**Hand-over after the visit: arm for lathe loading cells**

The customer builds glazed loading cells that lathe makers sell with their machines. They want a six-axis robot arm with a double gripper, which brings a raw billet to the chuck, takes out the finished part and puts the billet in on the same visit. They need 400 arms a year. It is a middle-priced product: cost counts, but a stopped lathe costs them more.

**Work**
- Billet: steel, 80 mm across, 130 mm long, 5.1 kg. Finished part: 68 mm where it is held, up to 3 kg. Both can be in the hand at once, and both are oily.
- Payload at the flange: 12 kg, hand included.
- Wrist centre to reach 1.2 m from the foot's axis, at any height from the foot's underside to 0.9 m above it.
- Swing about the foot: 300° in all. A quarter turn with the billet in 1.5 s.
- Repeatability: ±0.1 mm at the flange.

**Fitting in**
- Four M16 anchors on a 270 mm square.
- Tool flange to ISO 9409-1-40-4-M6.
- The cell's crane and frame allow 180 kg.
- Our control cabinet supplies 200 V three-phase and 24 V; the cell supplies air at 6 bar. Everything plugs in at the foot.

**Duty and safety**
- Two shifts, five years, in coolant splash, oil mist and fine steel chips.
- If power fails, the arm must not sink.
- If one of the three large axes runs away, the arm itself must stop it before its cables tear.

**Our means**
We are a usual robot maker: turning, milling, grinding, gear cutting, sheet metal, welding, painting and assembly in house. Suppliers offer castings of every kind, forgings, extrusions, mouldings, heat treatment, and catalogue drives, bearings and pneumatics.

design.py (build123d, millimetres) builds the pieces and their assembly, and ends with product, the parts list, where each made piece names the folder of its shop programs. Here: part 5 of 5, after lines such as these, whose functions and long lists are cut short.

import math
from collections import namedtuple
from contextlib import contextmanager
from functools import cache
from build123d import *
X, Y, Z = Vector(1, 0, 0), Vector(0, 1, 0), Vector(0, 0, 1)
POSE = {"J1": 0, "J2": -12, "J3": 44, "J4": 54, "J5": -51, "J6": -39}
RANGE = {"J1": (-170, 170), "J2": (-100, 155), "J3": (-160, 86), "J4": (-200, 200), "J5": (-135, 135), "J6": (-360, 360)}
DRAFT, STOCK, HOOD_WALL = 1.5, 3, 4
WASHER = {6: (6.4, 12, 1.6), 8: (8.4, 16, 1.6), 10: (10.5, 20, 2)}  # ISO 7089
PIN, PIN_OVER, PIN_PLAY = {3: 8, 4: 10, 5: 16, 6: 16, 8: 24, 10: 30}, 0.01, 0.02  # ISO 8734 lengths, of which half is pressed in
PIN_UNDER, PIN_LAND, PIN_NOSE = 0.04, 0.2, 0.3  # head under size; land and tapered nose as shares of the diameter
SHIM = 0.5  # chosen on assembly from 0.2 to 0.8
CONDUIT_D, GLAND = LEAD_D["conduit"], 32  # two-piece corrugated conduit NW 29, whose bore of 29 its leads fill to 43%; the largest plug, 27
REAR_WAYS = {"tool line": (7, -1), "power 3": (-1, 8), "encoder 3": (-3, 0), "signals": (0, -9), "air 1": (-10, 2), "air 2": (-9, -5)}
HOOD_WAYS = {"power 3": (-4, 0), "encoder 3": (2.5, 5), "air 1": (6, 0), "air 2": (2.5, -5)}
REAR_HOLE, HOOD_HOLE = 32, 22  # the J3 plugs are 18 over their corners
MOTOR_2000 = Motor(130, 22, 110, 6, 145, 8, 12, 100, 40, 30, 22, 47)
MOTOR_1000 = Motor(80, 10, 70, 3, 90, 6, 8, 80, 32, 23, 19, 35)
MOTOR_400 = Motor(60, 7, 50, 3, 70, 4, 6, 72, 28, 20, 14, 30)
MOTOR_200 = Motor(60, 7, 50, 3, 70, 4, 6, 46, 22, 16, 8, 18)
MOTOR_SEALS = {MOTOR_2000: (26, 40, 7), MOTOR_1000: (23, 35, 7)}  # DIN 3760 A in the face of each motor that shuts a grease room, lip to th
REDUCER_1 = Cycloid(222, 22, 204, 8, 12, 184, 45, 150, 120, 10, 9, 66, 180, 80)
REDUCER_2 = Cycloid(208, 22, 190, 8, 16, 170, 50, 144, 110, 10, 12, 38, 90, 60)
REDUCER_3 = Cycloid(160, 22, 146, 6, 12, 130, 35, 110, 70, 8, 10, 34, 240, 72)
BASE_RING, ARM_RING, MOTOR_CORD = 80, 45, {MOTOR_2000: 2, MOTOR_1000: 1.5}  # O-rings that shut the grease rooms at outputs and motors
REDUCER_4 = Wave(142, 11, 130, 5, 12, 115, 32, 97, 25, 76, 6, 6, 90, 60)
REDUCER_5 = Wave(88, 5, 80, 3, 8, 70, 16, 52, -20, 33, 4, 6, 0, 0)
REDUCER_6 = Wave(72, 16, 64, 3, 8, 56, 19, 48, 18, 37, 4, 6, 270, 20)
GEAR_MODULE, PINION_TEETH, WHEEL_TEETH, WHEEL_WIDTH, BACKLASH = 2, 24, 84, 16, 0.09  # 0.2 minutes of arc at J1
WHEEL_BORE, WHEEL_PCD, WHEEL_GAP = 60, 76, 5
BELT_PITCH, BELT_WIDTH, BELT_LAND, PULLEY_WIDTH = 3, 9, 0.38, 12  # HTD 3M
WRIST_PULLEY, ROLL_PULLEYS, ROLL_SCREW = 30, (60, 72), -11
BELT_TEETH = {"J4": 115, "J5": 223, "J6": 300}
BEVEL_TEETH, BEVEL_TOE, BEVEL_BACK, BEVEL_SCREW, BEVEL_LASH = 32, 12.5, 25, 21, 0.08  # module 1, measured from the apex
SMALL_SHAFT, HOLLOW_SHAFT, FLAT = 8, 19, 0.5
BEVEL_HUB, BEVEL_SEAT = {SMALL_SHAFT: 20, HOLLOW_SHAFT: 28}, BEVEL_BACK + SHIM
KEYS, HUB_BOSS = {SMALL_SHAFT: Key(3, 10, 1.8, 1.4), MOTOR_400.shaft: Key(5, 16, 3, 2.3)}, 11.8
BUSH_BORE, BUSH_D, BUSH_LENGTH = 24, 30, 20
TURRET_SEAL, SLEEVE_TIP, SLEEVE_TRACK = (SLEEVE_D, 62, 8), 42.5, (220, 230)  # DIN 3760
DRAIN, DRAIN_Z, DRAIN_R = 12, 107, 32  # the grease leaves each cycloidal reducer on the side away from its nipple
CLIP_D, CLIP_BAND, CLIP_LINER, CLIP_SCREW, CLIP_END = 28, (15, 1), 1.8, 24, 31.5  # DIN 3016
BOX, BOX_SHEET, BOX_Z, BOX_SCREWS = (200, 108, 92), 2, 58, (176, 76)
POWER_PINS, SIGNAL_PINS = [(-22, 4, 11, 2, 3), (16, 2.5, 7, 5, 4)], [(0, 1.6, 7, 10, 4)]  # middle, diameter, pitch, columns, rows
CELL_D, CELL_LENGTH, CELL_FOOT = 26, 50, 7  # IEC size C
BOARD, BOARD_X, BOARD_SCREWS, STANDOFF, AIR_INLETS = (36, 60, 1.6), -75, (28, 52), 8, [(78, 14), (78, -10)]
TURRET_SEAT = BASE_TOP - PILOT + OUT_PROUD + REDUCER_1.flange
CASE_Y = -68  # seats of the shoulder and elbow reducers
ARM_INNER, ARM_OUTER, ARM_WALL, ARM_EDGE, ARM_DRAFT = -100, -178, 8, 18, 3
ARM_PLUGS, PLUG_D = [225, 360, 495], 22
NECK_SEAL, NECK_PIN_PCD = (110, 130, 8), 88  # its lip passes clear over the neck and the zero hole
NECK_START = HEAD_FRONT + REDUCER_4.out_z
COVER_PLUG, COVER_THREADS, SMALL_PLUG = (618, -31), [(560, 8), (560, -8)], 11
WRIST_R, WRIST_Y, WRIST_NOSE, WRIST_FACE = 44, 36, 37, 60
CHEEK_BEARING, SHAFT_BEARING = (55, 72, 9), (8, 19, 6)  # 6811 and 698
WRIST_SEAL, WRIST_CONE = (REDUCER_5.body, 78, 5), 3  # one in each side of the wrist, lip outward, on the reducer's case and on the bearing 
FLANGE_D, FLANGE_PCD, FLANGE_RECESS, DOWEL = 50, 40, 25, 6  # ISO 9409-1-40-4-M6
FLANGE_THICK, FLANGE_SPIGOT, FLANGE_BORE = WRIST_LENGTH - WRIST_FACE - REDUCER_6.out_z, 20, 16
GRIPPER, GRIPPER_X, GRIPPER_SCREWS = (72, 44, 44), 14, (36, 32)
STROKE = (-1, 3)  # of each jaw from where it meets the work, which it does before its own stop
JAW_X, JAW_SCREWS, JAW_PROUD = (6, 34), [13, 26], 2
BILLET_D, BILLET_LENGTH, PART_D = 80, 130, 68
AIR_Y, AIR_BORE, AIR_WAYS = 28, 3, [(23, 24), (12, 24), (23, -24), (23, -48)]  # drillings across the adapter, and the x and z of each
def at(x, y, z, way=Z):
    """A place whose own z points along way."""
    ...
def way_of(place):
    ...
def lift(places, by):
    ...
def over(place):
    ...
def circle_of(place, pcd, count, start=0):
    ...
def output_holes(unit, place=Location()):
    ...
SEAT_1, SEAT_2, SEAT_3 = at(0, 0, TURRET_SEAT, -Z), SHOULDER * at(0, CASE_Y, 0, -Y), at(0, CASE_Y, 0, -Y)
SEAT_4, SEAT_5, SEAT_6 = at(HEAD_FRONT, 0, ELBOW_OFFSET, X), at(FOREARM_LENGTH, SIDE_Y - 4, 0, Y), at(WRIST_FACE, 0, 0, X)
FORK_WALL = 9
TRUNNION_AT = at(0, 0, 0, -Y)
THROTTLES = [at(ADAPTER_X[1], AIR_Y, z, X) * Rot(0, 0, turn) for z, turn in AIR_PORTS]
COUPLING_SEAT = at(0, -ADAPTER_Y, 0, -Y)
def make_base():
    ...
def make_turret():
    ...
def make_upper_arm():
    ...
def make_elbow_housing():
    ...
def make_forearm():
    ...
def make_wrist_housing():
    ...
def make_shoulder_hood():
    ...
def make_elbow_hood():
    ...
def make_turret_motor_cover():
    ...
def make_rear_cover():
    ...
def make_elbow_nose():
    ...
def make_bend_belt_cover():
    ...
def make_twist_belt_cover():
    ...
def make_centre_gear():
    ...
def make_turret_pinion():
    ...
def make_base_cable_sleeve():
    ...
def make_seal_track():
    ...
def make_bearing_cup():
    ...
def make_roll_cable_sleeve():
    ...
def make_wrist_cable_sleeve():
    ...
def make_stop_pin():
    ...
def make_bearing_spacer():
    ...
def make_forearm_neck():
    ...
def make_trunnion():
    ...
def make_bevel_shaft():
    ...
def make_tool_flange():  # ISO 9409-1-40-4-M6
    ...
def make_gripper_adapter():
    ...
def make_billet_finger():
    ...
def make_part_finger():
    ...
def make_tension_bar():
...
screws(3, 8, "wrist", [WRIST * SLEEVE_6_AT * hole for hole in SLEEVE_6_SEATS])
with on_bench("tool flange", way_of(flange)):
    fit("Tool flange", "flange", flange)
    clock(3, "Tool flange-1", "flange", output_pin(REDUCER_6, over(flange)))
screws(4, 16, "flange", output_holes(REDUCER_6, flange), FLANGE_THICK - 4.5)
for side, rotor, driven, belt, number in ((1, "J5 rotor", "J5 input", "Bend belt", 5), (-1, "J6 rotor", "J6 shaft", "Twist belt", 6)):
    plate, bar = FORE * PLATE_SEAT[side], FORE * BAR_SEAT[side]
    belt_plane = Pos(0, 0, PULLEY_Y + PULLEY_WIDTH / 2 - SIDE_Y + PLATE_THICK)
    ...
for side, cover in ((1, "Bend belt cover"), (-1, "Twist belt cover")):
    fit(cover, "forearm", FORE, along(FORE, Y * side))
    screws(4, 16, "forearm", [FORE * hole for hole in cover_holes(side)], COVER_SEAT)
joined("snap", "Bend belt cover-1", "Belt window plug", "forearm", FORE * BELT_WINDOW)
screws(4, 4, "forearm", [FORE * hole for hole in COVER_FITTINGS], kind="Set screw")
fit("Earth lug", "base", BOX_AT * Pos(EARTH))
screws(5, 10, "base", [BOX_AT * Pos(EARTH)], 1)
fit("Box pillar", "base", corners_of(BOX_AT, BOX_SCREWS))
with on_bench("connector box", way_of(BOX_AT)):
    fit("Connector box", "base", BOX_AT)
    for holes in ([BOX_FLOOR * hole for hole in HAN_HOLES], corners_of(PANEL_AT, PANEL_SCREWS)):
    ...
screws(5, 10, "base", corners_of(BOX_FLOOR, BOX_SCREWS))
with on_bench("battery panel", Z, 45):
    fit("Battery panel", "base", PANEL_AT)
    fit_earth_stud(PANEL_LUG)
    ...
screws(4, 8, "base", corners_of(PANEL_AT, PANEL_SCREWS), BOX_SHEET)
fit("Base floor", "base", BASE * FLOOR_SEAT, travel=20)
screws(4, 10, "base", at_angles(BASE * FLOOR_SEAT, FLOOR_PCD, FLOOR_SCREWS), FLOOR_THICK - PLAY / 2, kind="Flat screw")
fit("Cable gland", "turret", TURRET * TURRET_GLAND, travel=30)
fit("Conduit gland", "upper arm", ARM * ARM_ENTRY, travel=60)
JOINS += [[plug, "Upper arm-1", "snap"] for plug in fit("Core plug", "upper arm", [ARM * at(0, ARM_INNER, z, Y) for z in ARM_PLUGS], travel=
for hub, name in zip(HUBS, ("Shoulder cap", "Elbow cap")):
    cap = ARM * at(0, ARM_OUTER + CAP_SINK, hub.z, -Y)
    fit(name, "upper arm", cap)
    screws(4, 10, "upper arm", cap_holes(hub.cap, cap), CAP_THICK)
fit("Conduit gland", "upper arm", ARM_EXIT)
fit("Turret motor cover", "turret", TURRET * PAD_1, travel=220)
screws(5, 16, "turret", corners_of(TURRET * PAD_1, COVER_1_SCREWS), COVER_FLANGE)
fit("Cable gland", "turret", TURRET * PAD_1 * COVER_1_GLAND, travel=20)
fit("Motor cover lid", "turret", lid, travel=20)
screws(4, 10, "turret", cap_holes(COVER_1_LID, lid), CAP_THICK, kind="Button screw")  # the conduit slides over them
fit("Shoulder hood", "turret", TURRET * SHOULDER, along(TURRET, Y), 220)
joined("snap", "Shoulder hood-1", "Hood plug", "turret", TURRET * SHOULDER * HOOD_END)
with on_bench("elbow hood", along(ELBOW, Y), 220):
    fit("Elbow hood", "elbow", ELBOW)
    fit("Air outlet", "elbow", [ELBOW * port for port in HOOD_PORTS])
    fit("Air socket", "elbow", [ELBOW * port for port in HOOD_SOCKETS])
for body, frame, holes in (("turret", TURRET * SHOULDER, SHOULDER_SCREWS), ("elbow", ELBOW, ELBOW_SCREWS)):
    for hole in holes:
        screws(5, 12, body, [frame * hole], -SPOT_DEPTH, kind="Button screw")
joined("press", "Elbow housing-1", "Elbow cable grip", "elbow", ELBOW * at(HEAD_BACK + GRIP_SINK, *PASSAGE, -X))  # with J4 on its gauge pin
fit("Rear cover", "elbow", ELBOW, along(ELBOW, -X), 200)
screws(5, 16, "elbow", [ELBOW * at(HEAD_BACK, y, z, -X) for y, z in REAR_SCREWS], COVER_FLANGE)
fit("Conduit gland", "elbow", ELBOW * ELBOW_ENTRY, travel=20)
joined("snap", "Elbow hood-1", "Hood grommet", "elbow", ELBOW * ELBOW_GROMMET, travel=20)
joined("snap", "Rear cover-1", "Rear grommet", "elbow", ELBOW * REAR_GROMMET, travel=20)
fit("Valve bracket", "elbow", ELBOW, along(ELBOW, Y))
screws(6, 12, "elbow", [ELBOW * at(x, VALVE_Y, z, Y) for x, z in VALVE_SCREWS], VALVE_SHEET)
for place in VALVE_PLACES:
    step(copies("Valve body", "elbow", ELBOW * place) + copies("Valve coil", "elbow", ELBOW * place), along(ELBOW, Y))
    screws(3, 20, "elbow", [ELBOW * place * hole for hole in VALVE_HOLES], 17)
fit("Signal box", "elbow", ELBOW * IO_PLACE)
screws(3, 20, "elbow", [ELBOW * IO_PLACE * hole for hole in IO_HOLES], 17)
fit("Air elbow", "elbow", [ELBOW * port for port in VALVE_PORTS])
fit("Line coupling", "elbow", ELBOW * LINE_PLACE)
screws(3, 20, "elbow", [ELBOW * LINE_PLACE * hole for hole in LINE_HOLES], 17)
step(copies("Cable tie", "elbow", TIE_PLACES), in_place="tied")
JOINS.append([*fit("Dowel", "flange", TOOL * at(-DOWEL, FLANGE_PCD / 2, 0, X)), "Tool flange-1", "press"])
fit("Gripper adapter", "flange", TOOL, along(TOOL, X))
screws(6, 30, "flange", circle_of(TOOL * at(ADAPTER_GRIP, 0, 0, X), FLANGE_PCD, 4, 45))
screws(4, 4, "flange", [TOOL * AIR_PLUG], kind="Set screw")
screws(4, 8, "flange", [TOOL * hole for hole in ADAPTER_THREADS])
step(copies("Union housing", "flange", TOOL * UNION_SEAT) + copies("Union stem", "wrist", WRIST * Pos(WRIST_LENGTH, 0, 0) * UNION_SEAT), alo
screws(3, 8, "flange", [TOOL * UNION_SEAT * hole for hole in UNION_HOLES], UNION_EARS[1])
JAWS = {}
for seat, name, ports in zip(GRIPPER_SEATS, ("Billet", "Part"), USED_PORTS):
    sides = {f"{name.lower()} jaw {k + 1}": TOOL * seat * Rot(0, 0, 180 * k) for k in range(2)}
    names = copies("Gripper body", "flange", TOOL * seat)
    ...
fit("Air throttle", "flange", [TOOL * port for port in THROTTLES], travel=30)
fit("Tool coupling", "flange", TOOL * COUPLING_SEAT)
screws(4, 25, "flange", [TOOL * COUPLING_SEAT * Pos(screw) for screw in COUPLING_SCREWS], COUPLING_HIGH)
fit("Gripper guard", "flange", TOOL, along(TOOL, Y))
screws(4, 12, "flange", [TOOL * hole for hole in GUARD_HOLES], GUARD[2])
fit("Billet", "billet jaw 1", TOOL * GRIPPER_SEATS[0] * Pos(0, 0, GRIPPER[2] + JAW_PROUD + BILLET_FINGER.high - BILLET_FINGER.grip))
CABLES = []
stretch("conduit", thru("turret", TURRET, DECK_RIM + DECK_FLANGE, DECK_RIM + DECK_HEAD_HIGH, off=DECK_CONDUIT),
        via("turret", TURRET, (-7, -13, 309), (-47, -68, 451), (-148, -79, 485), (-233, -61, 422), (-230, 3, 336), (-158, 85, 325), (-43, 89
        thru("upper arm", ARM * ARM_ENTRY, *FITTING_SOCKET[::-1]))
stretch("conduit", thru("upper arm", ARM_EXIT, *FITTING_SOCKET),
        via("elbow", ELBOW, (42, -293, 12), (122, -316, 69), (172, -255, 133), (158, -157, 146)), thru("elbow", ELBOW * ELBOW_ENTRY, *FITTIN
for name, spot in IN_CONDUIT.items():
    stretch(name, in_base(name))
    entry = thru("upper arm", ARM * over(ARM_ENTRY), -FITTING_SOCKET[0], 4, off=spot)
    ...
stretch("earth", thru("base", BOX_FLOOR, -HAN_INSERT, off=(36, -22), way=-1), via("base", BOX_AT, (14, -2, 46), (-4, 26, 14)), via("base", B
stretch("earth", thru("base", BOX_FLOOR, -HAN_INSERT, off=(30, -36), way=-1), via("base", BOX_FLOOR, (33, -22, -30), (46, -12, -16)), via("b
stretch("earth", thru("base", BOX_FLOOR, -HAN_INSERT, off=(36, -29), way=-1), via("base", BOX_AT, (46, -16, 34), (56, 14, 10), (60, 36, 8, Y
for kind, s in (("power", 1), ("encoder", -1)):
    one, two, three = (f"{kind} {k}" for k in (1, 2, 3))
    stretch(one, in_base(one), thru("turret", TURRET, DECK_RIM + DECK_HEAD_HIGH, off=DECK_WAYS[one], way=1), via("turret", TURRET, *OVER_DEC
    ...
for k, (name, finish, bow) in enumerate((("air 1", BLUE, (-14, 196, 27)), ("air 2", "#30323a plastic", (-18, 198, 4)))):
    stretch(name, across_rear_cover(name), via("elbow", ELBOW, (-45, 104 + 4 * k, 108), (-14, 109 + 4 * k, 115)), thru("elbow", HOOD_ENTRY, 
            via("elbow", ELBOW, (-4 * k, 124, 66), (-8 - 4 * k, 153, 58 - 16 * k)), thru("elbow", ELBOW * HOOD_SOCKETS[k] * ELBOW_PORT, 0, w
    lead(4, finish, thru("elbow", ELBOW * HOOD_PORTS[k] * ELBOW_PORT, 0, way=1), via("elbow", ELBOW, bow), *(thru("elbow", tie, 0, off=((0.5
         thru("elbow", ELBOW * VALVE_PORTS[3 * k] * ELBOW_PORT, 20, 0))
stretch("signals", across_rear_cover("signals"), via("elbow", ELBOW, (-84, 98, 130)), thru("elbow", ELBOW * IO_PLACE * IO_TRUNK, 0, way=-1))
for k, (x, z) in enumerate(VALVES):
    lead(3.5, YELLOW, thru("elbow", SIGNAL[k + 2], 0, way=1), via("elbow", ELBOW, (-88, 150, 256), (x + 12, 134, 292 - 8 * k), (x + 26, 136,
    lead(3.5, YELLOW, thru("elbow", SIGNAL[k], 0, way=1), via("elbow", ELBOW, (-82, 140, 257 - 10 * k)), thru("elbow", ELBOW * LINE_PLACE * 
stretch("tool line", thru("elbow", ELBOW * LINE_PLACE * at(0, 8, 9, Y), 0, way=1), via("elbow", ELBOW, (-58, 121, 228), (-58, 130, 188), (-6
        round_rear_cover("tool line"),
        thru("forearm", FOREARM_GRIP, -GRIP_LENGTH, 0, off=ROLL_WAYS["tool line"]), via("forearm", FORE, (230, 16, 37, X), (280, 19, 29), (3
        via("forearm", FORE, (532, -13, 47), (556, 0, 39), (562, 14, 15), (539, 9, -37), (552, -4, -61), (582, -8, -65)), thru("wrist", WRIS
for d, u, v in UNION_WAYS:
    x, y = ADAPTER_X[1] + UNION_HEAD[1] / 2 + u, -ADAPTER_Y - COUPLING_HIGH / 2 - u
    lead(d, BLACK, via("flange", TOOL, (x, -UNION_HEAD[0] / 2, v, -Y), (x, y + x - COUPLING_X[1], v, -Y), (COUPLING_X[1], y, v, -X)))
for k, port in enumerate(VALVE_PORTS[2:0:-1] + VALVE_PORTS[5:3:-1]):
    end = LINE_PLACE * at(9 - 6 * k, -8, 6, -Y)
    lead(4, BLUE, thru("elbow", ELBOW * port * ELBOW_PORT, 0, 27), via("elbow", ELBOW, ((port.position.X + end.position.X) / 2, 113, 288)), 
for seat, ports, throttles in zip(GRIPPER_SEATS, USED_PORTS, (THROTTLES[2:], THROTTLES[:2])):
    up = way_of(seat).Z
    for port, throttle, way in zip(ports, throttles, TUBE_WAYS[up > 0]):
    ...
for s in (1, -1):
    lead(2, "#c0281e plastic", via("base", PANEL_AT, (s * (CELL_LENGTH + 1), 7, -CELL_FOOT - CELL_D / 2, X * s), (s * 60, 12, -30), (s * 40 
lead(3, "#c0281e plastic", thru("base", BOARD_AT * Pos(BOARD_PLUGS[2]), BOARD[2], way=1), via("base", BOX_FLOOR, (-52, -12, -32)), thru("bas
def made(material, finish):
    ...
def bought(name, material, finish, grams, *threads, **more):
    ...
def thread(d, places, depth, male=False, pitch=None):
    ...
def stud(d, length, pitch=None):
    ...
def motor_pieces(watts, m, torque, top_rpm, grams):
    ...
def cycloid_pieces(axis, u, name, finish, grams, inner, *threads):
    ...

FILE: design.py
def wave_pieces(axis, u, name, finish, grams, *threads):
    face = Pos(0, 0, u.out_z) if u.out_z > 0 else over(Pos(0, 0, u.out_z))
    return {f"{axis} reducer case": bought(name, "alloy steel", finish, round(0.62 * grams)),
            f"{axis} reducer output": bought(name, "bearing steel", "bright steel", round(0.27 * grams), thread(u.out_screw, output_holes(u, face), 12)),
            f"{axis} wave generator": bought(name, "alloy steel", "bright steel", round(0.11 * grams), *threads)}


def bearing_pieces(piece, name, grams):
    return {f"{piece} {ring} ring": bought(name, "bearing steel", "ground steel", round(share * grams, 1)) for ring, share in (("outer", 0.7), ("inner", 0.3))}


WHITE, CAST, ALLOY, GEAR_STEEL = "#f1f0ea paint", "aluminium A356", "aluminium 6061-T6", "case-hardening steel 16MnCr5"
GRIPPER_NAME = "pneumatic parallel gripper with air cylinder and wedge, short-stroke type, 4 mm a jaw, 1000 N at 6 bar with its holding spring, two 24 V jaw switches"
VALVE_NAME, INLET_NAME = "pneumatic solenoid valve 5/2 with spring return and exhaust silencers, M5, 24 V DC 2.5 W", "push-in bulkhead union M12x1, 4 mm tube, 10 bar"
CLIP_NAME = "P-clip DIN 3016, 28 x 15, rubber lined, M6"
UNION_NAME = "cartridge rotary union to order, four air ways 8 bar and a six-way slip ring 30 V 2 A, endless, 250 rpm, IP67"
PIECES = {
    "Base": made("ductile iron", "#2b2c2e paint"),
    # The five links are solution treated and aged to T6 by the foundry, which is not listed as a step; hoods and covers stay as cast
    **{name: made(CAST, WHITE) for name in ("Turret", "Upper arm", "Elbow housing", "Forearm", "Wrist housing", "Shoulder hood", "Elbow hood", "Turret motor cover", "Rear cover",
                                            "Elbow nose", "Bend belt cover", "Twist belt cover")},
    "Forearm neck": made(ALLOY, WHITE),
    "Seal track": made("stainless steel 420", "ground steel"),
    "Bearing cup": made("stainless steel 420", "ground steel"),
    "Shoulder cap": made("aluminium 5052-H32", WHITE),
    "Elbow cap": made("aluminium 5052-H32", WHITE),
    "Motor cover lid": made("aluminium 5052-H32", WHITE),
    "Base floor": made("aluminium 5052-H32", "aluminium"),
    "Centre gear": made("alloy steel 42CrMo4", "grey steel"),
    "Turret pinion": made(GEAR_STEEL, "grey steel"),
    "Base cable sleeve": made("steel C45", "bright steel"),
    "Roll cable sleeve": made("acetal (POM)", "white plastic"),
    "Wrist cable sleeve": made("acetal (POM)", "black plastic"),
    "Trunnion": made("steel C45", "blackened steel"),
    "Bevel shaft": made("steel C45", "bright steel"),
    "Bearing spacer": made(ALLOY, "aluminium"),
    "Tool flange": made("steel C45", "blackened steel"),
    "Stop pin": made("alloy steel 42CrMo4", "blackened steel"),
    "Tension bar": made("mild steel S235", "zinc steel"),
    "Wrist motor plate": made("mild steel S235", "zinc steel"),
    "Roll motor plate": made("mild steel S235", "zinc steel"),
    "Connector box": made("steel DC01", "#2b2c2e paint"),
    "Battery panel": made("steel DC01", "#2b2c2e paint"),
    "Bearing retainer": made("steel DC01", "zinc steel"),
    "Battery board": made("FR4", "green plastic"),
    "Valve bracket": made("aluminium 5052-H32", "aluminium"),
    "Gripper adapter": made(ALLOY, "#34302a paint"),
    "Gripper guard": made("aluminium 5052-H32", "aluminium"),
    "Billet finger": made("alloy steel 42CrMo4", "blackened steel"),
    "Part finger": made(ALLOY, "aluminium"),
    **motor_pieces(2000, MOTOR_2000, 7.7, 5000, 9500), **motor_pieces(1000, MOTOR_1000, 3.2, 5000, 3700), **motor_pieces(400, MOTOR_400, 1.27, 6000, 1700), **motor_pieces(200, MOTOR_200, 0.64, 6000, 1150),
    **cycloid_pieces("J1", REDUCER_1, "cycloidal reducer, hollow, 33 to 1, 490 N m, with main and input bearings", "blackened steel", 15000, "reducer input",
                     thread(5, circle_of(over(Pos(0, 0, -REDUCER_1.depth - WHEEL_GAP)), WHEEL_PCD, 6), 10)),
    **cycloid_pieces("J2", REDUCER_2, "cycloidal reducer, 121 to 1, 1000 N m, with main bearings and input gear", "black paint", 13000, "input gear"),
    **cycloid_pieces("J3", REDUCER_3, "cycloidal reducer, 105 to 1, 412 N m, with main bearings and input gear", "#d8d7d0 paint", 6300, "input gear"),
    **wave_pieces("J4", REDUCER_4, "strain wave reducer, hollow unit 32 with 142 flange, 50 to 1, 76 N m", "grey steel", 4200, thread(4, circle_of(over(Pos(0, 0, ROLL_INPUT_END)), ROLL_INPUT_PCD, 6), 7.5)),
    **wave_pieces("J5", REDUCER_5, "strain wave reducer, short unit 20 with input shaft and a hard-chromed, ground seal track on its case to order, 80 to 1, 34 N m", "grey steel", 850),
    **wave_pieces("J6", REDUCER_6, "strain wave reducer, hollow unit 17 with a sealed bore and input shaft to order, 50 to 1, 16 N m", WHITE, 800),
    **bearing_pieces("Cheek bearing", "sealed ball bearing 6811, 55 x 72 x 9", 83), **bearing_pieces("Shaft bearing", "sealed ball bearing 698, 8 x 19 x 6", 7),
    "Bevel gear": bought(f"mitre bevel gear, module 1, {BEVEL_TEETH} teeth, bore 8 with keyway, carburised", "alloy steel", "ground steel", 40,
                         thread(4, [at(BEVEL_HUB[SMALL_SHAFT] / 2, 0, BEVEL_SCREW, X)], (BEVEL_HUB[SMALL_SHAFT] - SMALL_SHAFT) / 2)),
    "Hollow bevel gear": bought(f"mitre bevel gear, module 1, {BEVEL_TEETH} teeth, serrated bore 19, carburised", "alloy steel", "ground steel", 34),
    **{f"Key {k.width}x{k.length}": bought(f"parallel key DIN6885 A {k.width} x {k.width} x {k.length}, steel C45", "steel", "bright steel", round(0.0073 * k.width ** 2 * k.length, 1)) for k in KEYS.values()},
    "Wrist pulley": bought("timing pulley HTD 3M, 30 teeth, 9 mm belt, short hub, bore 8 with keyway", "steel", "blackened steel", 56, thread(4, [at(12, 0, 0, X)], 8)),
    "Roll motor pulley": bought("timing pulley HTD 3M, 60 teeth, 9 mm belt, no flanges, bore 14 with keyway", "aluminium 6061", "aluminium", 88, thread(4, [at(14, 0, ROLL_SCREW, X)], 7)),
    "Roll pulley": bought("timing pulley HTD 3M, 72 teeth, 9 mm belt, bore 36, flange mount", "aluminium 6061", "aluminium", 115),
    **{name: bought(f"timing belt round-tooth 3 mm, 9 wide, endless, {BELT_TEETH[axis] * BELT_PITCH} long, {BELT_TEETH[axis]} teeth", "rubber", "black rubber", round(0.06 * BELT_TEETH[axis]), flexible=True)
       for name, axis in (("Roll belt", "J4"), ("Bend belt", "J5"), ("Twist belt", "J6"))},
    "Shaft seal": bought("rotary shaft seal 45 x 62 x 8, type A, nbr", "rubber", "black rubber", 25),
    "Neck seal": bought("rotary shaft seal 110 x 130 x 8, type A, nbr", "rubber", "black rubber", 50),
    "Wrist seal": bought("thin rotary shaft seal 70 x 78 x 5, type G, nbr", "rubber", "black rubber", 8),
    "End washer": bought("shaft end washer 6.6 x 28 x 3", "steel", "blackened steel", 14),
    "Stop bush": bought("urethane buffer bush 24 x 30 x 20, 95 Shore A", "rubber", "black rubber", 6),
    "Taper plug": bought("taper screw plug DIN 906 M12 x 1.5, hexagon socket 6", "steel", "zinc steel", 6, stud(DRAIN, 10)),
    "Grease nipple": bought("cone-head lubricator M6", "zinc steel", "zinc steel", 3, stud(6, 5.5)),
    "Drain plug": bought("screw plug M8 with collar, hexagon socket 4", "steel", "zinc steel", 5, stud(8, 8)),
    "Cable gland": bought("split gland M32 x 1.5 with a slit insert for 11 and 6 mm, nylon, IP67", "PA6", "black plastic", 28, stud(GLAND, 6)),
    "Conduit gland": bought("split swivel fitting M32 x 1.5 for corrugated conduit NW 29, nylon", "PA6", "black plastic", 22, stud(GLAND, 6)),
    "Tool line gland": bought("gland M16 x 1.5 for 10 mm, nylon, IP68", "PA6", "black plastic", 6, stud(16, 6)),
    "Deck seal": bought("split compression seal for a 46 bore, with slit ways for 22, 11, 11, 6 and 6 mm and a socket for conduit NW 29, nbr", "rubber", "black rubber", 45),
    "Deck clamp": bought("worm-drive hose clamp DIN 3017, 40 to 60 x 9", "stainless steel", "bright steel", 18),
    "Elbow cable grip": bought("slit strain relief bush for a 22 bundle in a 30 bore, nbr", "rubber", "black rubber", 7),
    "Forearm cable grip": bought("strain relief bush for a 44 bore, with slit ways of 13, 6.5, 6.5, 5 and 5 mm, nbr", "rubber", "black rubber", 26),
    "Edge bush": bought("edge protection bush 39 for a 41 bore, nylon", "PA6", "black plastic", 2),
    "Hood grommet": bought("slit sealing grommet with four ways, for a 22 hole in a 4 wall, nbr", "rubber", "black rubber", 3),
    "Core plug": bought("rubber blanking plug for a 22 hole", "rubber", "black rubber", 3),
    "Fork plug": bought("rubber blanking plug for an 11 hole in a 10 wall", "rubber", "black rubber", 1),
    **{name: bought("rubber blanking plug for an 11 hole in a 4 wall", "rubber", finish, 1) for name, finish in (("Belt window plug", "black rubber"), ("Hood plug", "white plastic"))},
    "Power connector": bought("heavy-duty modular connector 16 B, coded bulkhead housing with latches and earth frame, 6 contacts 400 V 40 A and 20 contacts 400 V 16 A", "aluminium", "grey paint", 340),
    "Signal connector": bought("heavy-duty connector 16 B, coded bulkhead housing with latches, 40 contacts 250 V 10 A", "aluminium", "grey paint", 300),
    "Air inlet": bought(INLET_NAME, "brass", "nickel", 22, stud(12, 14, 1)),
    "Air inlet nut": bought("panel nut M12x1", "brass", "nickel", 3, thread(12, [Pos(0, 0, 4)], 4, pitch=1)),
    "Lithium cell": bought("primary cell ER26500 3.6 V 8.5 Ah with leads and plug, not rechargeable", "steel", "#1c62b8 plastic", 53),
    "Standoff": bought("hexagon standoff M3 x 8, tapped through", "brass", "brass", 1.3, thread(3, [Pos(0, 0, STANDOFF)], STANDOFF)),
    "Valve body": bought(VALVE_NAME, "aluminium", "#d9dade paint", 75, thread(5, lift(VALVE_WAYS, 17), 6)),
    "Valve coil": bought(VALVE_NAME, "PA6", "black plastic", 45),
    "Signal box": bought("sensor and actuator box, two 3-pin and two 4-pin M8 sockets, 8-pin M12 trunk plug, 30 V 2 A", "PBT-GF30", "#d9dade plastic", 60),
    "Air elbow": bought("push-in elbow M5, 4 mm tube, swivelling, 10 bar", "brass", "#22305e plastic", 5, stud(5, 4)),
    "Air outlet": bought("push-in elbow M5, 4 mm tube, swivelling, long stud, all brass, 10 bar", "brass", "brass", 12, stud(5, 9)),
    "Air socket": bought("push-in elbow, female M5, 4 mm tube, swivelling, 10 bar", "brass", "nickel", 7, thread(5, [over(Location())], 6)),
    "Line coupling": bought("tool line coupling, four push-in air ways and two 4-pin M8 sockets", "aluminium", "#d9dade paint", 25),
    "Cable tie": bought("cable tie 2.5 x 100, nylon, cut short", "PA6", "black plastic", 0.2, flexible=True),
    "Harness clip": bought(CLIP_NAME, "steel", "zinc steel", 16),
    "Harness clip liner": bought(CLIP_NAME, "rubber", "black rubber", 4),
    "Small gear shim": bought("shim ring 8.1 x 11 x 0.5", "steel", "bright steel", 0.2),
    "Large gear shim": bought("shim ring 20.1 x 22 x 0.5", "steel", "bright steel", 0.3),
    "Bearing shim": bought("shim ring 16 x 18.8 x 0.5", "steel", "bright steel", 0.3),
    "Shaft spacer": bought("spacer ring 8.1 x 11 x 2", "steel", "bright steel", 0.7),
    "Clinch nut": bought("self-clinching nut M4, knurled shank, for 2 mm sheet", "steel", "zinc steel", 1, thread(4, [Pos(0, 0, 3.2)], 4.6)),
    "Box pillar": bought("hexagon pillar M5 x 90, male and female", "steel", "zinc steel", 38, stud(5, 8), thread(5, [Pos(0, 0, BOX[2] - BOX_SHEET)], 10)),
    "Earth lug": bought("toothed ring terminal M5 for a 2.5 mm2 earth wire", "copper", "nickel", 2),
    "Cell clip": bought("snap clip for a 26 mm round body, nylon, with M4 brass insert", "PA6", "black plastic", 5, thread(4, [over(Location())], CELL_FOOT)),
    "Rear grommet": bought("slit sealing grommet with six ways, for a 32 hole in a 4 wall, nbr", "rubber", "black rubber", 6),
    "Base O-ring": {"bought": f"ORING {BASE_RING}x2"},
    "Arm O-ring": {"bought": f"ORING {ARM_RING}x2"},
    **{f"{size} motor O-ring": {"bought": f"ORING {m.pilot}x{MOTOR_CORD[m]}"} for size, m in (("Large", MOTOR_2000), ("Small", MOTOR_1000))},
    "Tool coupling": bought("tool line coupling, flange mount, four push-in inlets to face-sealed air ways and four signals", "aluminium", "black paint", 90),
    "Union housing": bought(UNION_NAME, "aluminium", "black paint", 70),
    "Union stem": bought(UNION_NAME, "stainless steel", "bright steel", 55),
    "Gripper elbow": bought("push-in elbow M5, 4 mm tube, swivelling, coolant-proof, 10 bar", "brass", "black plastic", 5, stud(5, 4)),
    "Air throttle": bought("one-way throttle elbow M5, 4 mm tube, 10 bar", "brass", "black plastic", 7, stud(5, 4)),
    "Gripper body": bought(GRIPPER_NAME, "aluminium", "#3a342a paint", 400, thread(5, GRIPPER_PORTS, 6)),
    "Gripper jaw": bought(GRIPPER_NAME, "steel", "blackened steel", 65, thread(5, [Pos(x, 0, GRIPPER[2] + JAW_PROUD) for x in JAW_SCREWS], 12)),
    "Billet": bought("sawn steel billet 80 x 130", "steel", "#4a3020 paint", 5130, prop=True),
    "Dowel": {"bought": "ISO2338 6x12"},
    "Dowel 5x16": bought("hardened dowel pin 5 m6 x 16, steel, ISO 8734", "steel", "ground steel", 2.4),
    **{f"Diamond pin {d}": bought(f"hardened locating pin, diamond head {d - PIN_UNDER:g} h6, press shank {d} m6 x {length // 2}, steel", "steel", "ground steel", round(0.004 * d * d * length, 1)) for d, length in PIN.items()},
    **{f"Washer M{d}": {"bought": f"ISO7089 M{d}"} for d in WASHER},  # 300 HV; under them the T6 castings bear 200 MPa
    "Earth nut": {"bought": "ISO4032 M5"},
    "Tension screw": {"bought": "ISO4017 M4x30"},
    "Lock nut": {"bought": "ISO4032 M4"},

    # Cap screws are of class 12.9; all screws go in with threadlocker, and covers and wrist joints with liquid gasket
    **{name: {"bought": f"{standard} {name.split()[-1]}", "finish": "blackened steel"}
       for kind, standard in (("Screw M", "ISO4762"), ("Button screw M", "ISO7380"), ("Flat screw M", "ISO10642"), ("Set screw M", "ISO4026")) for name in PLACES if name.startswith(kind)},
}


def pieces():
    """The parts list, each made piece with its folder and its planned threads."""
    for name, entry in PIECES.items():
        if "bought" not in entry:
            entry["folder"] = name.lower().replace(" ", "_")
            taps = [cut for cut in getattr(globals()["make_" + entry["folder"]](), "cuts", []) if cut["kind"] == "tap"]
            entry["threads"] = [t for cut in taps for t in thread(cut["d"], cut["places"], cut["depth"])]
    return PIECES


def hinge(name, on, moves, place):
    limits = {"range": [end - POSE[name] for end in RANGE[name]]} if name in RANGE else {}
    return {"name": name, "type": "hinge", "on": on, "moves": moves, "at": place.position, "axis": way_of(place), **limits}


def drive(joint, watts, copy, rated, peak, speed, **more):
    return {"joint": joint, "by": [f"Motor {watts} W stator-{copy}", f"Motor {watts} W rotor-{copy}"], "rated": rated, "peak": peak, "speed": speed, "brake": True, **more}


if __name__ == "__main__":
    assembly = Compound(children=[
        PLACES["Base"][0] * make_base(),  # Base-1
        PLACES["Base cable sleeve"][0] * make_base_cable_sleeve(),  # Base cable sleeve-1
        *[place * make_edge_bush() for place in PLACES["Edge bush"]],  # Edge bush
        *[place * make_set_screw(DRAIN, 10) for place in PLACES["Taper plug"]],  # Taper plug
        *[place * make_diamond_pin(10) for place in PLACES["Diamond pin 10"]],  # Diamond pin 10
        PLACES["Base O-ring"][0] * make_o_ring(BASE_RING),  # Base O-ring-1
        PLACES["Turret"][0] * make_turret(),  # Turret-1
        PLACES["Shaft seal"][0] * make_shaft_seal(*TURRET_SEAL),  # Shaft seal-1
        *[place * make_diamond_pin(8) for place in PLACES["Diamond pin 8"]],  # Diamond pin 8
        *[place * make_stop_pin() for place in PLACES["Stop pin"]],  # Stop pin
        *[place * make_ring(BUSH_BORE + 0.1, BUSH_D, BUSH_LENGTH) for place in PLACES["Stop bush"]],  # Stop bush
        PLACES["J1 reducer case"][0] * make_cycloid_case(REDUCER_1),  # J1 reducer case-1
        PLACES["J1 reducer output"][0] * make_cycloid_output(REDUCER_1),  # J1 reducer output-1
        PLACES["J1 reducer input"][0] * make_turret_reducer_input(),  # J1 reducer input-1
        PLACES["Centre gear"][0] * make_centre_gear(),  # Centre gear-1
        *[place * make_cap_screw(5, 16) for place in PLACES["Screw M5x16"]],  # Screw M5x16
        PLACES["J1 O-ring"][0] * make_o_ring(REDUCER_1.body),  # J1 O-ring-1
        *[place * make_cap_screw(8, 30) for place in PLACES["Screw M8x30"]],  # Screw M8x30
        *[place * make_cap_screw(10, 40) for place in PLACES["Screw M10x40"]],  # Screw M10x40
        PLACES["Harness clip"][0] * make_harness_clip(),  # Harness clip-1
        PLACES["Harness clip liner"][0] * make_ring(CLIP_D, CLIP_D + 2 * CLIP_LINER, CLIP_BAND[0]),  # Harness clip liner-1
        PLACES["Washer M6"][0] * make_ring(*WASHER[6]),  # Washer M6-1
        *[place * make_cap_screw(5, 10) for place in PLACES["Screw M5x10"]],  # Screw M5x10
        *[place * make_grease_nipple() for place in PLACES["Grease nipple"]],  # Grease nipple
        PLACES["Deck seal"][0] * make_deck_seal(),  # Deck seal-1
        PLACES["Deck clamp"][0] * make_deck_clamp(),  # Deck clamp-1
        *[place * make_o_ring(MOTOR_2000.pilot, MOTOR_CORD[MOTOR_2000]) for place in PLACES["Large motor O-ring"]],  # Large motor O-ring
        *[place * make_motor_case(MOTOR_2000) for place in PLACES["Motor 2000 W stator"]],  # Motor 2000 W stator
        *[place * make_motor_rotor(MOTOR_2000) for place in PLACES["Motor 2000 W rotor"]],  # Motor 2000 W rotor
        *[place * make_motor_brake(MOTOR_2000) for place in PLACES["Motor 2000 W brake"]],  # Motor 2000 W brake
        *[place * make_motor_encoder(MOTOR_2000) for place in PLACES["Motor 2000 W encoder"]],  # Motor 2000 W encoder
        *[place * make_motor_plug(MOTOR_2000) for place in PLACES["Motor 2000 W plug"]],  # Motor 2000 W plug
        *[place * make_shaft_seal(*MOTOR_SEALS[MOTOR_2000]) for place in PLACES["Motor 2000 W shaft seal"]],  # Motor 2000 W shaft seal
        PLACES["Turret pinion"][0] * make_turret_pinion(),  # Turret pinion-1
        PLACES["End washer"][0] * make_ring(6.6, 28, 3),  # End washer-1
        *[place * make_cap_screw(6, 16) for place in PLACES["Screw M6x16"]],  # Screw M6x16
        *[place * make_cap_screw(8, 25) for place in PLACES["Screw M8x25"]],  # Screw M8x25
        PLACES["J2 O-ring"][0] * make_o_ring(REDUCER_2.body),  # J2 O-ring-1
        PLACES["J2 reducer case"][0] * make_cycloid_case(REDUCER_2),  # J2 reducer case-1
        PLACES["J2 reducer output"][0] * make_cycloid_output(REDUCER_2),  # J2 reducer output-1
        PLACES["J2 input gear"][0] * make_input_gear(REDUCER_2, MOTOR_2000),  # J2 input gear-1
        *[place * make_cap_screw(6, 60) for place in PLACES["Screw M6x60"]],  # Screw M6x60
        PLACES["Upper arm"][0] * make_upper_arm(),  # Upper arm-1
        *[place * make_o_ring(ARM_RING) for place in PLACES["Arm O-ring"]],  # Arm O-ring
        PLACES["Set screw M10x10"][0] * make_set_screw(10, 10),  # Set screw M10x10-1
        *[place * make_ring(*WASHER[10]) for place in PLACES["Washer M10"]],  # Washer M10
        *[place * make_cap_screw(10, 35) for place in PLACES["Screw M10x35"]],  # Screw M10x35
        *[place * make_earth_lug() for place in PLACES["Earth lug"]],  # Earth lug
        PLACES["Elbow housing"][0] * make_elbow_housing(),  # Elbow housing-1
        *[place * make_diamond_pin(6) for place in PLACES["Diamond pin 6"]],  # Diamond pin 6
        PLACES["Dowel 5x16"][0] * make_dowel(5),  # Dowel 5x16-1
        *[place * make_diamond_pin(5) for place in PLACES["Diamond pin 5"]],  # Diamond pin 5
        PLACES["J3 O-ring"][0] * make_o_ring(REDUCER_3.body),  # J3 O-ring-1
        PLACES["J3 reducer case"][0] * make_cycloid_case(REDUCER_3),  # J3 reducer case-1
        PLACES["J3 reducer output"][0] * make_cycloid_output(REDUCER_3),  # J3 reducer output-1
        PLACES["J3 input gear"][0] * make_input_gear(REDUCER_3, MOTOR_1000),  # J3 input gear-1
        *[place * make_cap_screw(6, 30) for place in PLACES["Screw M6x30"]],  # Screw M6x30
        PLACES["Small motor O-ring"][0] * make_o_ring(MOTOR_1000.pilot, MOTOR_CORD[MOTOR_1000]),  # Small motor O-ring-1
        PLACES["Motor 1000 W stator"][0] * make_motor_case(MOTOR_1000),  # Motor 1000 W stator-1
        PLACES["Motor 1000 W rotor"][0] * make_motor_rotor(MOTOR_1000),  # Motor 1000 W rotor-1
        PLACES["Motor 1000 W brake"][0] * make_motor_brake(MOTOR_1000),  # Motor 1000 W brake-1
        PLACES["Motor 1000 W encoder"][0] * make_motor_encoder(MOTOR_1000),  # Motor 1000 W encoder-1
        *[place * make_motor_plug(MOTOR_1000) for place in PLACES["Motor 1000 W plug"]],  # Motor 1000 W plug
        PLACES["Motor 1000 W shaft seal"][0] * make_shaft_seal(*MOTOR_SEALS[MOTOR_1000]),  # Motor 1000 W shaft seal-1
        *[place * make_cap_screw(6, 20) for place in PLACES["Screw M6x20"]],  # Screw M6x20
        PLACES["J4 reducer case"][0] * make_wave_case(REDUCER_4),  # J4 reducer case-1
        PLACES["J4 reducer output"][0] * make_wave_output(REDUCER_4),  # J4 reducer output-1
        PLACES["J4 wave generator"][0] * make_wave_input(REDUCER_4),  # J4 wave generator-1
        *[place * make_cap_screw(5, 20) for place in PLACES["Screw M5x20"]],  # Screw M5x20
        PLACES["Roll pulley"][0] * make_roll_pulley(),  # Roll pulley-1
        *[place * make_cap_screw(4, 25) for place in PLACES["Screw M4x25"]],  # Screw M4x25
        PLACES["Roll belt"][0] * make_belt("J4", ROLL_PULLEYS),  # Roll belt-1
        PLACES["Roll motor plate"][0] * make_roll_motor_plate(),  # Roll motor plate-1
        PLACES["Motor 400 W stator"][0] * make_motor_case(MOTOR_400),  # Motor 400 W stator-1
        PLACES["Motor 400 W rotor"][0] * make_motor_rotor(MOTOR_400),  # Motor 400 W rotor-1
        PLACES["Motor 400 W brake"][0] * make_motor_brake(MOTOR_400),  # Motor 400 W brake-1
        PLACES["Motor 400 W encoder"][0] * make_motor_encoder(MOTOR_400),  # Motor 400 W encoder-1
        *[place * make_motor_plug(MOTOR_400) for place in PLACES["Motor 400 W plug"]],  # Motor 400 W plug
        *[place * make_cap_screw(4, 10) for place in PLACES["Screw M4x10"]],  # Screw M4x10
        PLACES["Key 5x16"][0] * make_key(MOTOR_400.shaft),  # Key 5x16-1
        PLACES["Roll motor pulley"][0] * make_roll_motor_pulley(),  # Roll motor pulley-1
        *[place * make_set_screw(4, 6) for place in PLACES["Set screw M4x6"]],  # Set screw M4x6
        *[place * make_cap_screw(4, 12) for place in PLACES["Screw M4x12"]],  # Screw M4x12
        *[place * make_ring(*WASHER[8]) for place in PLACES["Washer M8"]],  # Washer M8
        PLACES["Roll cable sleeve"][0] * make_roll_cable_sleeve(),  # Roll cable sleeve-1
        PLACES["Forearm neck"][0] * make_forearm_neck(),  # Forearm neck-1
        PLACES["Seal track"][0] * make_seal_track(),  # Seal track-1
        *[place * make_cap_screw(6, 70) for place in PLACES["Screw M6x70"]],  # Screw M6x70
        PLACES["Elbow nose"][0] * make_elbow_nose(),  # Elbow nose-1
        PLACES["Neck seal"][0] * make_shaft_seal(*NECK_SEAL),  # Neck seal-1
        *[place * make_cap_screw(5, 25) for place in PLACES["Screw M5x25"]],  # Screw M5x25
        PLACES["Forearm"][0] * make_forearm(),  # Forearm-1
        *[place * make_cap_screw(6, 45) for place in PLACES["Screw M6x45"]],  # Screw M6x45
        PLACES["Forearm cable grip"][0] * make_forearm_cable_grip(),  # Forearm cable grip-1
        PLACES["Tool line gland"][0] * make_gland(16, "tool line"),  # Tool line gland-1
        *[place * make_plug(SMALL_PLUG, FORK_WALL + 1) for place in PLACES["Fork plug"]],  # Fork plug
        *[place * make_set_screw(6, 6) for place in PLACES["Set screw M6x6"]],  # Set screw M6x6
        *[place * make_diamond_pin(3) for place in PLACES["Diamond pin 3"]],  # Diamond pin 3
        PLACES["Wrist housing"][0] * make_wrist_housing(),  # Wrist housing-1
        *[place * make_shaft_seal(*WRIST_SEAL) for place in PLACES["Wrist seal"]],  # Wrist seal
        PLACES["Diamond pin 4"][0] * make_diamond_pin(4),  # Diamond pin 4-1
        *[place * make_set_screw(4, 4) for place in PLACES["Set screw M4x4"]],  # Set screw M4x4
        PLACES["Drain plug"][0] * make_drain_plug(),  # Drain plug-1
        PLACES["J5 reducer case"][0] * make_wave_case(REDUCER_5),  # J5 reducer case-1
        PLACES["J5 reducer output"][0] * make_wave_output(REDUCER_5),  # J5 reducer output-1
        PLACES["J5 wave generator"][0] * make_wave_input(REDUCER_5),  # J5 wave generator-1
        *[place * make_cap_screw(3, 8) for place in PLACES["Screw M3x8"]],  # Screw M3x8
        PLACES["Bearing cup"][0] * make_bearing_cup(),  # Bearing cup-1
        PLACES["Trunnion"][0] * make_trunnion(),  # Trunnion-1
        PLACES["Cheek bearing outer ring"][0] * make_bearing_ring(CHEEK_BEARING, True),  # Cheek bearing outer ring-1
        PLACES["Cheek bearing inner ring"][0] * make_bearing_ring(CHEEK_BEARING, False),  # Cheek bearing inner ring-1
        *[place * make_bearing_ring(SHAFT_BEARING, True) for place in PLACES["Shaft bearing outer ring"]],  # Shaft bearing outer ring
        *[place * make_bearing_ring(SHAFT_BEARING, False) for place in PLACES["Shaft bearing inner ring"]],  # Shaft bearing inner ring
        PLACES["Bearing spacer"][0] * make_bearing_spacer(),  # Bearing spacer-1
        PLACES["Bevel shaft"][0] * make_bevel_shaft(),  # Bevel shaft-1
        PLACES["Small gear shim"][0] * make_ring(8.1, 11, SHIM),  # Small gear shim-1
        *[place * make_key(SMALL_SHAFT) for place in PLACES["Key 3x10"]],  # Key 3x10
        PLACES["Bevel gear"][0] * make_bevel_gear(SMALL_SHAFT),  # Bevel gear-1
        PLACES["Bearing shim"][0] * make_ring(16, 18.8, SHIM),  # Bearing shim-1
        PLACES["Bearing retainer"][0] * make_bearing_retainer(),  # Bearing retainer-1
        *[place * make_flat_screw(3, 30) for place in PLACES["Flat screw M3x30"]],  # Flat screw M3x30
        PLACES["Shaft spacer"][0] * make_ring(8.1, 11, 2),  # Shaft spacer-1
        PLACES["J6 reducer case"][0] * make_wave_case(REDUCER_6),  # J6 reducer case-1
        PLACES["J6 reducer output"][0] * make_wave_output(REDUCER_6),  # J6 reducer output-1
        PLACES["J6 wave generator"][0] * make_wave_input(REDUCER_6),  # J6 wave generator-1
        PLACES["Large gear shim"][0] * make_ring(20.1, 22, SHIM),  # Large gear shim-1
        PLACES["Hollow bevel gear"][0] * make_bevel_gear(HOLLOW_SHAFT),  # Hollow bevel gear-1
        *[place * make_cap_screw(3, 20) for place in PLACES["Screw M3x20"]],  # Screw M3x20
        PLACES["Wrist cable sleeve"][0] * make_wrist_cable_sleeve(),  # Wrist cable sleeve-1
        PLACES["Tool flange"][0] * make_tool_flange(),  # Tool flange-1
        *[place * make_cap_screw(4, 16) for place in PLACES["Screw M4x16"]],  # Screw M4x16
        *[place * make_wrist_motor_plate() for place in PLACES["Wrist motor plate"]],  # Wrist motor plate
        *[place * make_motor_case(MOTOR_200) for place in PLACES["Motor 200 W stator"]],  # Motor 200 W stator
        *[place * make_motor_rotor(MOTOR_200) for place in PLACES["Motor 200 W rotor"]],  # Motor 200 W rotor
        *[place * make_motor_brake(MOTOR_200) for place in PLACES["Motor 200 W brake"]],  # Motor 200 W brake
        *[place * make_motor_encoder(MOTOR_200) for place in PLACES["Motor 200 W encoder"]],  # Motor 200 W encoder
        *[place * make_motor_plug(MOTOR_200) for place in PLACES["Motor 200 W plug"]],  # Motor 200 W plug
        *[place * make_wrist_pulley() for place in PLACES["Wrist pulley"]],  # Wrist pulley
        PLACES["Bend belt"][0] * make_belt("J5", [WRIST_PULLEY] * 2),  # Bend belt-1
        *[place * make_tension_bar() for place in PLACES["Tension bar"]],  # Tension bar
        *[place * make_nut(4, 7, 3.2) for place in PLACES["Lock nut"]],  # Lock nut
        *[place * make_tension_screw() for place in PLACES["Tension screw"]],  # Tension screw
        PLACES["Twist belt"][0] * make_belt("J6", [WRIST_PULLEY] * 2),  # Twist belt-1
        PLACES["Bend belt cover"][0] * make_bend_belt_cover(),  # Bend belt cover-1
        PLACES["Twist belt cover"][0] * make_twist_belt_cover(),  # Twist belt cover-1
        PLACES["Belt window plug"][0] * make_plug(SMALL_PLUG, HOOD_WALL),  # Belt window plug-1
        *[place * make_box_pillar() for place in PLACES["Box pillar"]],  # Box pillar
        PLACES["Connector box"][0] * make_connector_box(),  # Connector box-1
        *[place * make_clinch_nut() for place in PLACES["Clinch nut"]],  # Clinch nut
        *[place * make_nut(3, 5.5, STANDOFF) for place in PLACES["Standoff"]],  # Standoff
        *[place * make_cap_screw(3, 5) for place in PLACES["Screw M3x5"]],  # Screw M3x5
        PLACES["Battery board"][0] * make_battery_board(),  # Battery board-1
        *[place * make_nut(5, 8, 4.7) for place in PLACES["Earth nut"]],  # Earth nut
        PLACES["Power connector"][0] * make_base_connector(POWER_PINS),  # Power connector-1
        PLACES["Signal connector"][0] * make_base_connector(SIGNAL_PINS),  # Signal connector-1
        *[place * make_air_inlet() for place in PLACES["Air inlet"]],  # Air inlet
        *[place * make_nut(12, 15, 4) for place in PLACES["Air inlet nut"]],  # Air inlet nut
        PLACES["Battery panel"][0] * make_battery_panel(),  # Battery panel-1
        *[place * make_cell_clip() for place in PLACES["Cell clip"]],  # Cell clip
        *[place * make_cap_screw(4, 8) for place in PLACES["Screw M4x8"]],  # Screw M4x8
        *[place * make_round(CELL_D, CELL_LENGTH, 1) for place in PLACES["Lithium cell"]],  # Lithium cell
        PLACES["Base floor"][0] * make_base_floor(),  # Base floor-1
        *[place * make_flat_screw(4, 10) for place in PLACES["Flat screw M4x10"]],  # Flat screw M4x10
        *[place * make_gland(GLAND, "power 1", "encoder 1") for place in PLACES["Cable gland"]],  # Cable gland
        *[place * make_conduit_gland() for place in PLACES["Conduit gland"]],  # Conduit gland
        *[place * make_plug(PLUG_D, ARM_WALL) for place in PLACES["Core plug"]],  # Core plug
        PLACES["Shoulder cap"][0] * make_shoulder_cap(),  # Shoulder cap-1
        PLACES["Elbow cap"][0] * make_elbow_cap(),  # Elbow cap-1
        PLACES["Turret motor cover"][0] * make_turret_motor_cover(),  # Turret motor cover-1
        PLACES["Motor cover lid"][0] * make_motor_cover_lid(),  # Motor cover lid-1
        *[place * make_button_screw(4, 10) for place in PLACES["Button screw M4x10"]],  # Button screw M4x10
        PLACES["Shoulder hood"][0] * make_shoulder_hood(),  # Shoulder hood-1
        PLACES["Hood plug"][0] * make_plug(SMALL_PLUG, HOOD_WALL),  # Hood plug-1
        PLACES["Elbow hood"][0] * make_elbow_hood(),  # Elbow hood-1
        *[place * make_air_elbow(9) for place in PLACES["Air outlet"]],  # Air outlet
        *[place * make_air_elbow(-6) for place in PLACES["Air socket"]],  # Air socket
        *[place * make_button_screw(5, 12) for place in PLACES["Button screw M5x12"]],  # Button screw M5x12
        PLACES["Elbow cable grip"][0] * make_elbow_cable_grip(),  # Elbow cable grip-1
        PLACES["Rear cover"][0] * make_rear_cover(),  # Rear cover-1
        PLACES["Hood grommet"][0] * make_grommet(HOOD_HOLE, HOOD_WAYS),  # Hood grommet-1
        PLACES["Rear grommet"][0] * make_grommet(REAR_HOLE, REAR_WAYS),  # Rear grommet-1
        PLACES["Valve bracket"][0] * make_valve_bracket(),  # Valve bracket-1
        *[place * make_cap_screw(6, 12) for place in PLACES["Screw M6x12"]],  # Screw M6x12
        *[place * make_valve_body() for place in PLACES["Valve body"]],  # Valve body
        *[place * make_valve_coil() for place in PLACES["Valve coil"]],  # Valve coil
        PLACES["Signal box"][0] * make_signal_box(),  # Signal box-1
        *[place * make_air_elbow() for place in PLACES["Air elbow"]],  # Air elbow
        PLACES["Line coupling"][0] * make_line_coupling(),  # Line coupling-1
        *[place * make_cable_tie() for place in PLACES["Cable tie"]],  # Cable tie
        PLACES["Dowel"][0] * make_round(DOWEL + 0.012, 12, 0.6),  # Dowel-1
        PLACES["Gripper adapter"][0] * make_gripper_adapter(),  # Gripper adapter-1
        PLACES["Union housing"][0] * make_union_housing(),  # Union housing-1
        PLACES["Union stem"][0] * make_union_stem(),  # Union stem-1
        *[place * make_gripper_body() for place in PLACES["Gripper body"]],  # Gripper body
        *[place * make_gripper_jaw() for place in PLACES["Gripper jaw"]],  # Gripper jaw
        *[place * make_cap_screw(5, 30) for place in PLACES["Screw M5x30"]],  # Screw M5x30
        *[place * make_air_elbow() for place in PLACES["Gripper elbow"]],  # Gripper elbow
        *[place * make_billet_finger() for place in PLACES["Billet finger"]],  # Billet finger
        *[place * make_part_finger() for place in PLACES["Part finger"]],  # Part finger
        *[place * make_air_elbow() for place in PLACES["Air throttle"]],  # Air throttle
        PLACES["Tool coupling"][0] * make_tool_coupling(),  # Tool coupling-1
        PLACES["Gripper guard"][0] * make_gripper_guard(),  # Gripper guard-1
        PLACES["Billet"][0] * make_round(BILLET_D, BILLET_LENGTH, 1),  # Billet-1
    ])

    product = {
        "name": "Six-axis machine tending robot with double gripper",
        "yearly": 400,
        "pieces": pieces(),
        "bodies": BODIES,

        "joins": JOINS,
        # The controller keeps gripper and work off the forearm. With a billet it keeps the whole pull along the billet, weight included, to 1.15 g, and J6 to 150 degrees a second
        "joints": [
            hinge("J1", "base", "turret", BASE * Pos(0, 0, TURRET_SEAT)),
            hinge("J2", "turret", "upper arm", ARM * at(0, CASE_Y, 0, Y)),
            hinge("J3", "upper arm", "elbow", ELBOW * at(0, CASE_Y, 0, Y)),
            hinge("J4", "elbow", "forearm", FORE * at(NECK_START, 0, 0, X)),
            hinge("J5", "forearm", "wrist", WRIST * at(0, 0, 0, Y)),
            hinge("J6", "wrist", "flange", TOOL * at(-FLANGE_THICK, 0, 0, X)),
            *[hinge(f"J{k} rotor", on, f"J{k} rotor", MOTOR_AT[k]) for k, on in enumerate(("turret", "turret", "elbow", "elbow", "forearm", "forearm"), 1)],
            hinge("J1 input", "turret", "J1 input", TURRET * SEAT_1),
            hinge("J4 input", "elbow", "J4 input", ELBOW * SEAT_4),
            hinge("J5 input", "forearm", "J5 input", FORE * SEAT_5),
            hinge("J6 shaft", "wrist", "J6 shaft", WRIST * TRUNNION_AT * Pos(0, 0, WRIST_Y)),
            hinge("J6 input", "wrist", "J6 input", WRIST * SEAT_6),
            *[{"name": jaw, "type": "slide", "on": "flange", "moves": jaw, "at": (place * Pos(JAW_SCREWS[0], 0, GRIPPER[2] - 10)).position, "axis": along(place, X), "range": STROKE} for jaw, (place, _, _) in JAWS.items()]],
        # The billet jaws reach their inner stop only when they are empty
        "stops": [{"joint": jaw, "at": end, "between": [slider, housing]} for jaw, (_, housing, slider) in JAWS.items() for end in STROKE],
        "couples": [
            {"follows": "J1 input", "drive": "J1", "ratio": 33, "between": ["J1 reducer input-1", "J1 reducer output-1"], "unit": True},
            {"follows": "J1 rotor", "drive": "J1 input", "ratio": -WHEEL_TEETH / PINION_TEETH, "between": ["Turret pinion-1", "Centre gear-1"]},
            {"follows": "J2 rotor", "drive": "J2", "ratio": -121, "between": ["J2 input gear-1", "J2 reducer output-1"], "unit": True},
            {"follows": "J3 rotor", "drive": "J3", "ratio": 105, "between": ["J3 input gear-1", "J3 reducer output-1"], "unit": True},
            {"follows": "J4 input", "drive": "J4", "ratio": -50, "between": ["J4 wave generator-1", "J4 reducer output-1"], "unit": True},
            {"follows": "J4 rotor", "drive": "J4 input", "between": ["Roll motor pulley-1", "Roll pulley-1"], "belt": "Roll belt-1"},
            {"follows": "J5 input", "drive": "J5", "ratio": -80, "between": ["J5 wave generator-1", "J5 reducer output-1"], "unit": True},
            {"follows": "J5 rotor", "drive": "J5 input", "between": ["Wrist pulley-1", "Wrist pulley-2"], "belt": "Bend belt-1"},
            {"follows": "J6 input", "drive": "J6", "ratio": -50, "between": ["J6 wave generator-1", "J6 reducer output-1"], "unit": True},
            {"follows": "J6 shaft", "drive": "J6 input", "ratio": -1, "between": ["Bevel gear-1", "Hollow bevel gear-1"]},
            {"follows": "J6 rotor", "drive": "J6 shaft", "between": ["Wrist pulley-3", "Wrist pulley-4"], "belt": "Twist belt-1"}],  # this rotor also turns once for each turn of J5
        # Rated: motor torque x ratio x efficiency (0.8 cycloidal, 0.7 strain wave), or the reducer's rating if that is less.
        # It holds up to the motor's rated speed (125 degrees a second on J1 and J2); the speeds listed are top speeds, for short moves
        "drives": [
            drive("J1", 2000, 1, 490, 1225, 238), drive("J2", 2000, 2, 740, 1900, 238), drive("J3", 1000, 1, 265, 790, 283),
            drive("J4", 400, 1, 53, 160, 480), drive("J5", 200, 1, 34, 74, 412), drive("J6", 200, 2, 16, 34, 705, **{"with": "J5"}),
            # One piston and wedge move both jaws of a gripper together; each jaw is listed with its half of the force
            *[{"joint": jaw, "by": [housing, slider], "rated": 500, "peak": 500, "speed": 100} for jaw, (_, housing, slider) in JAWS.items()]],
        "tools": [{"on": "Tool flange-1", "at": TOOL.position, "payload_kg": 12}],
        # Rails, all from the controller in its own cabinet through the two connectors on the base:
        #   200 V three-phase from six servo amplifiers; rated and peak: J1 and J2 12 and 36 A, J3 6 and 17 A, J4 2.8 and 8 A, J5 and J6 1.6 and 5 A
        #   24 V 3.5 A from the brake outputs; 24 V 1 A from the tool I/O; 5 V 1.2 A for the encoders
        #   3.6 V 1 mA from the two cells through the diodes of the battery board keeps the encoders' turn counts
        # Power connector: the phases of J1 and J2 on six 40 A contacts; twelve phases, six brakes and their two returns on twenty 16 A contacts
        # Signal connector: 24 encoder lines, 8 of the tool I/O, and 2 at which the battery joins the encoder leads
        # J1 to J6: amplifier and brake output by a power lead, encoder input by an encoder lead, each unbroken from the connector to the motor's plug
        # Signal box: an 8-core trunk to its M12 plug; two sockets feed a valve coil each, two take the jaw switches of a gripper each, by the couplings, the tool line and the union's slip ring
        # Earth: a wire each from the power connector's frame to base, connector box, battery panel and upper arm, and a core in each power lead to the motor and its link; the fuses are in the cabinet
        # The stop buttons are on the cabinet and its pendant: they open the amplifiers' contactor and drop all brakes
        "cables": CABLES,
        "order": STEPS[0],
        "show": [
            {"move": {"J2": -10, "J3": -12, "J5": 14}, "seconds": 1.2},
            {"move": {"J1": -90, "J2": 30, "J3": -35, "J4": -POSE["J4"], "J5": 24, "J6": 90 - POSE["J6"], "part jaw 1": STROKE[1], "part jaw 2": STROKE[1]}, "seconds": 1.5},
            {"move": {"part jaw 1": 0, "part jaw 2": 0}, "seconds": 0.3},
            {"move": {"J2": 18, "J3": -22, "J6": -90 - POSE["J6"]}, "seconds": 2.4},
            {"move": {"J2": 30, "J3": -35}, "seconds": 0.7},
            {"move": {axis: 0 for axis in POSE}, "seconds": 1.7}],
        "stands": False,
        "mounted": ["Base-1"],
        "spec": {"grams": 155000, "volts": 200, "watts": 3000, "mates": [["Tool flange-1", "PCD 40"], ["Base-1", "holes 270"]],
                 "flows": [{"of": "air", "bar": 6, "bore": 2.5, "in": (TOOL * COUPLING_SEAT * Pos(*way, -2)).position, "out": (TOOL * port * Pos(0, 0, -6)).position} for way, port in zip(AIR_WAYS, THROTTLES)]},
    }
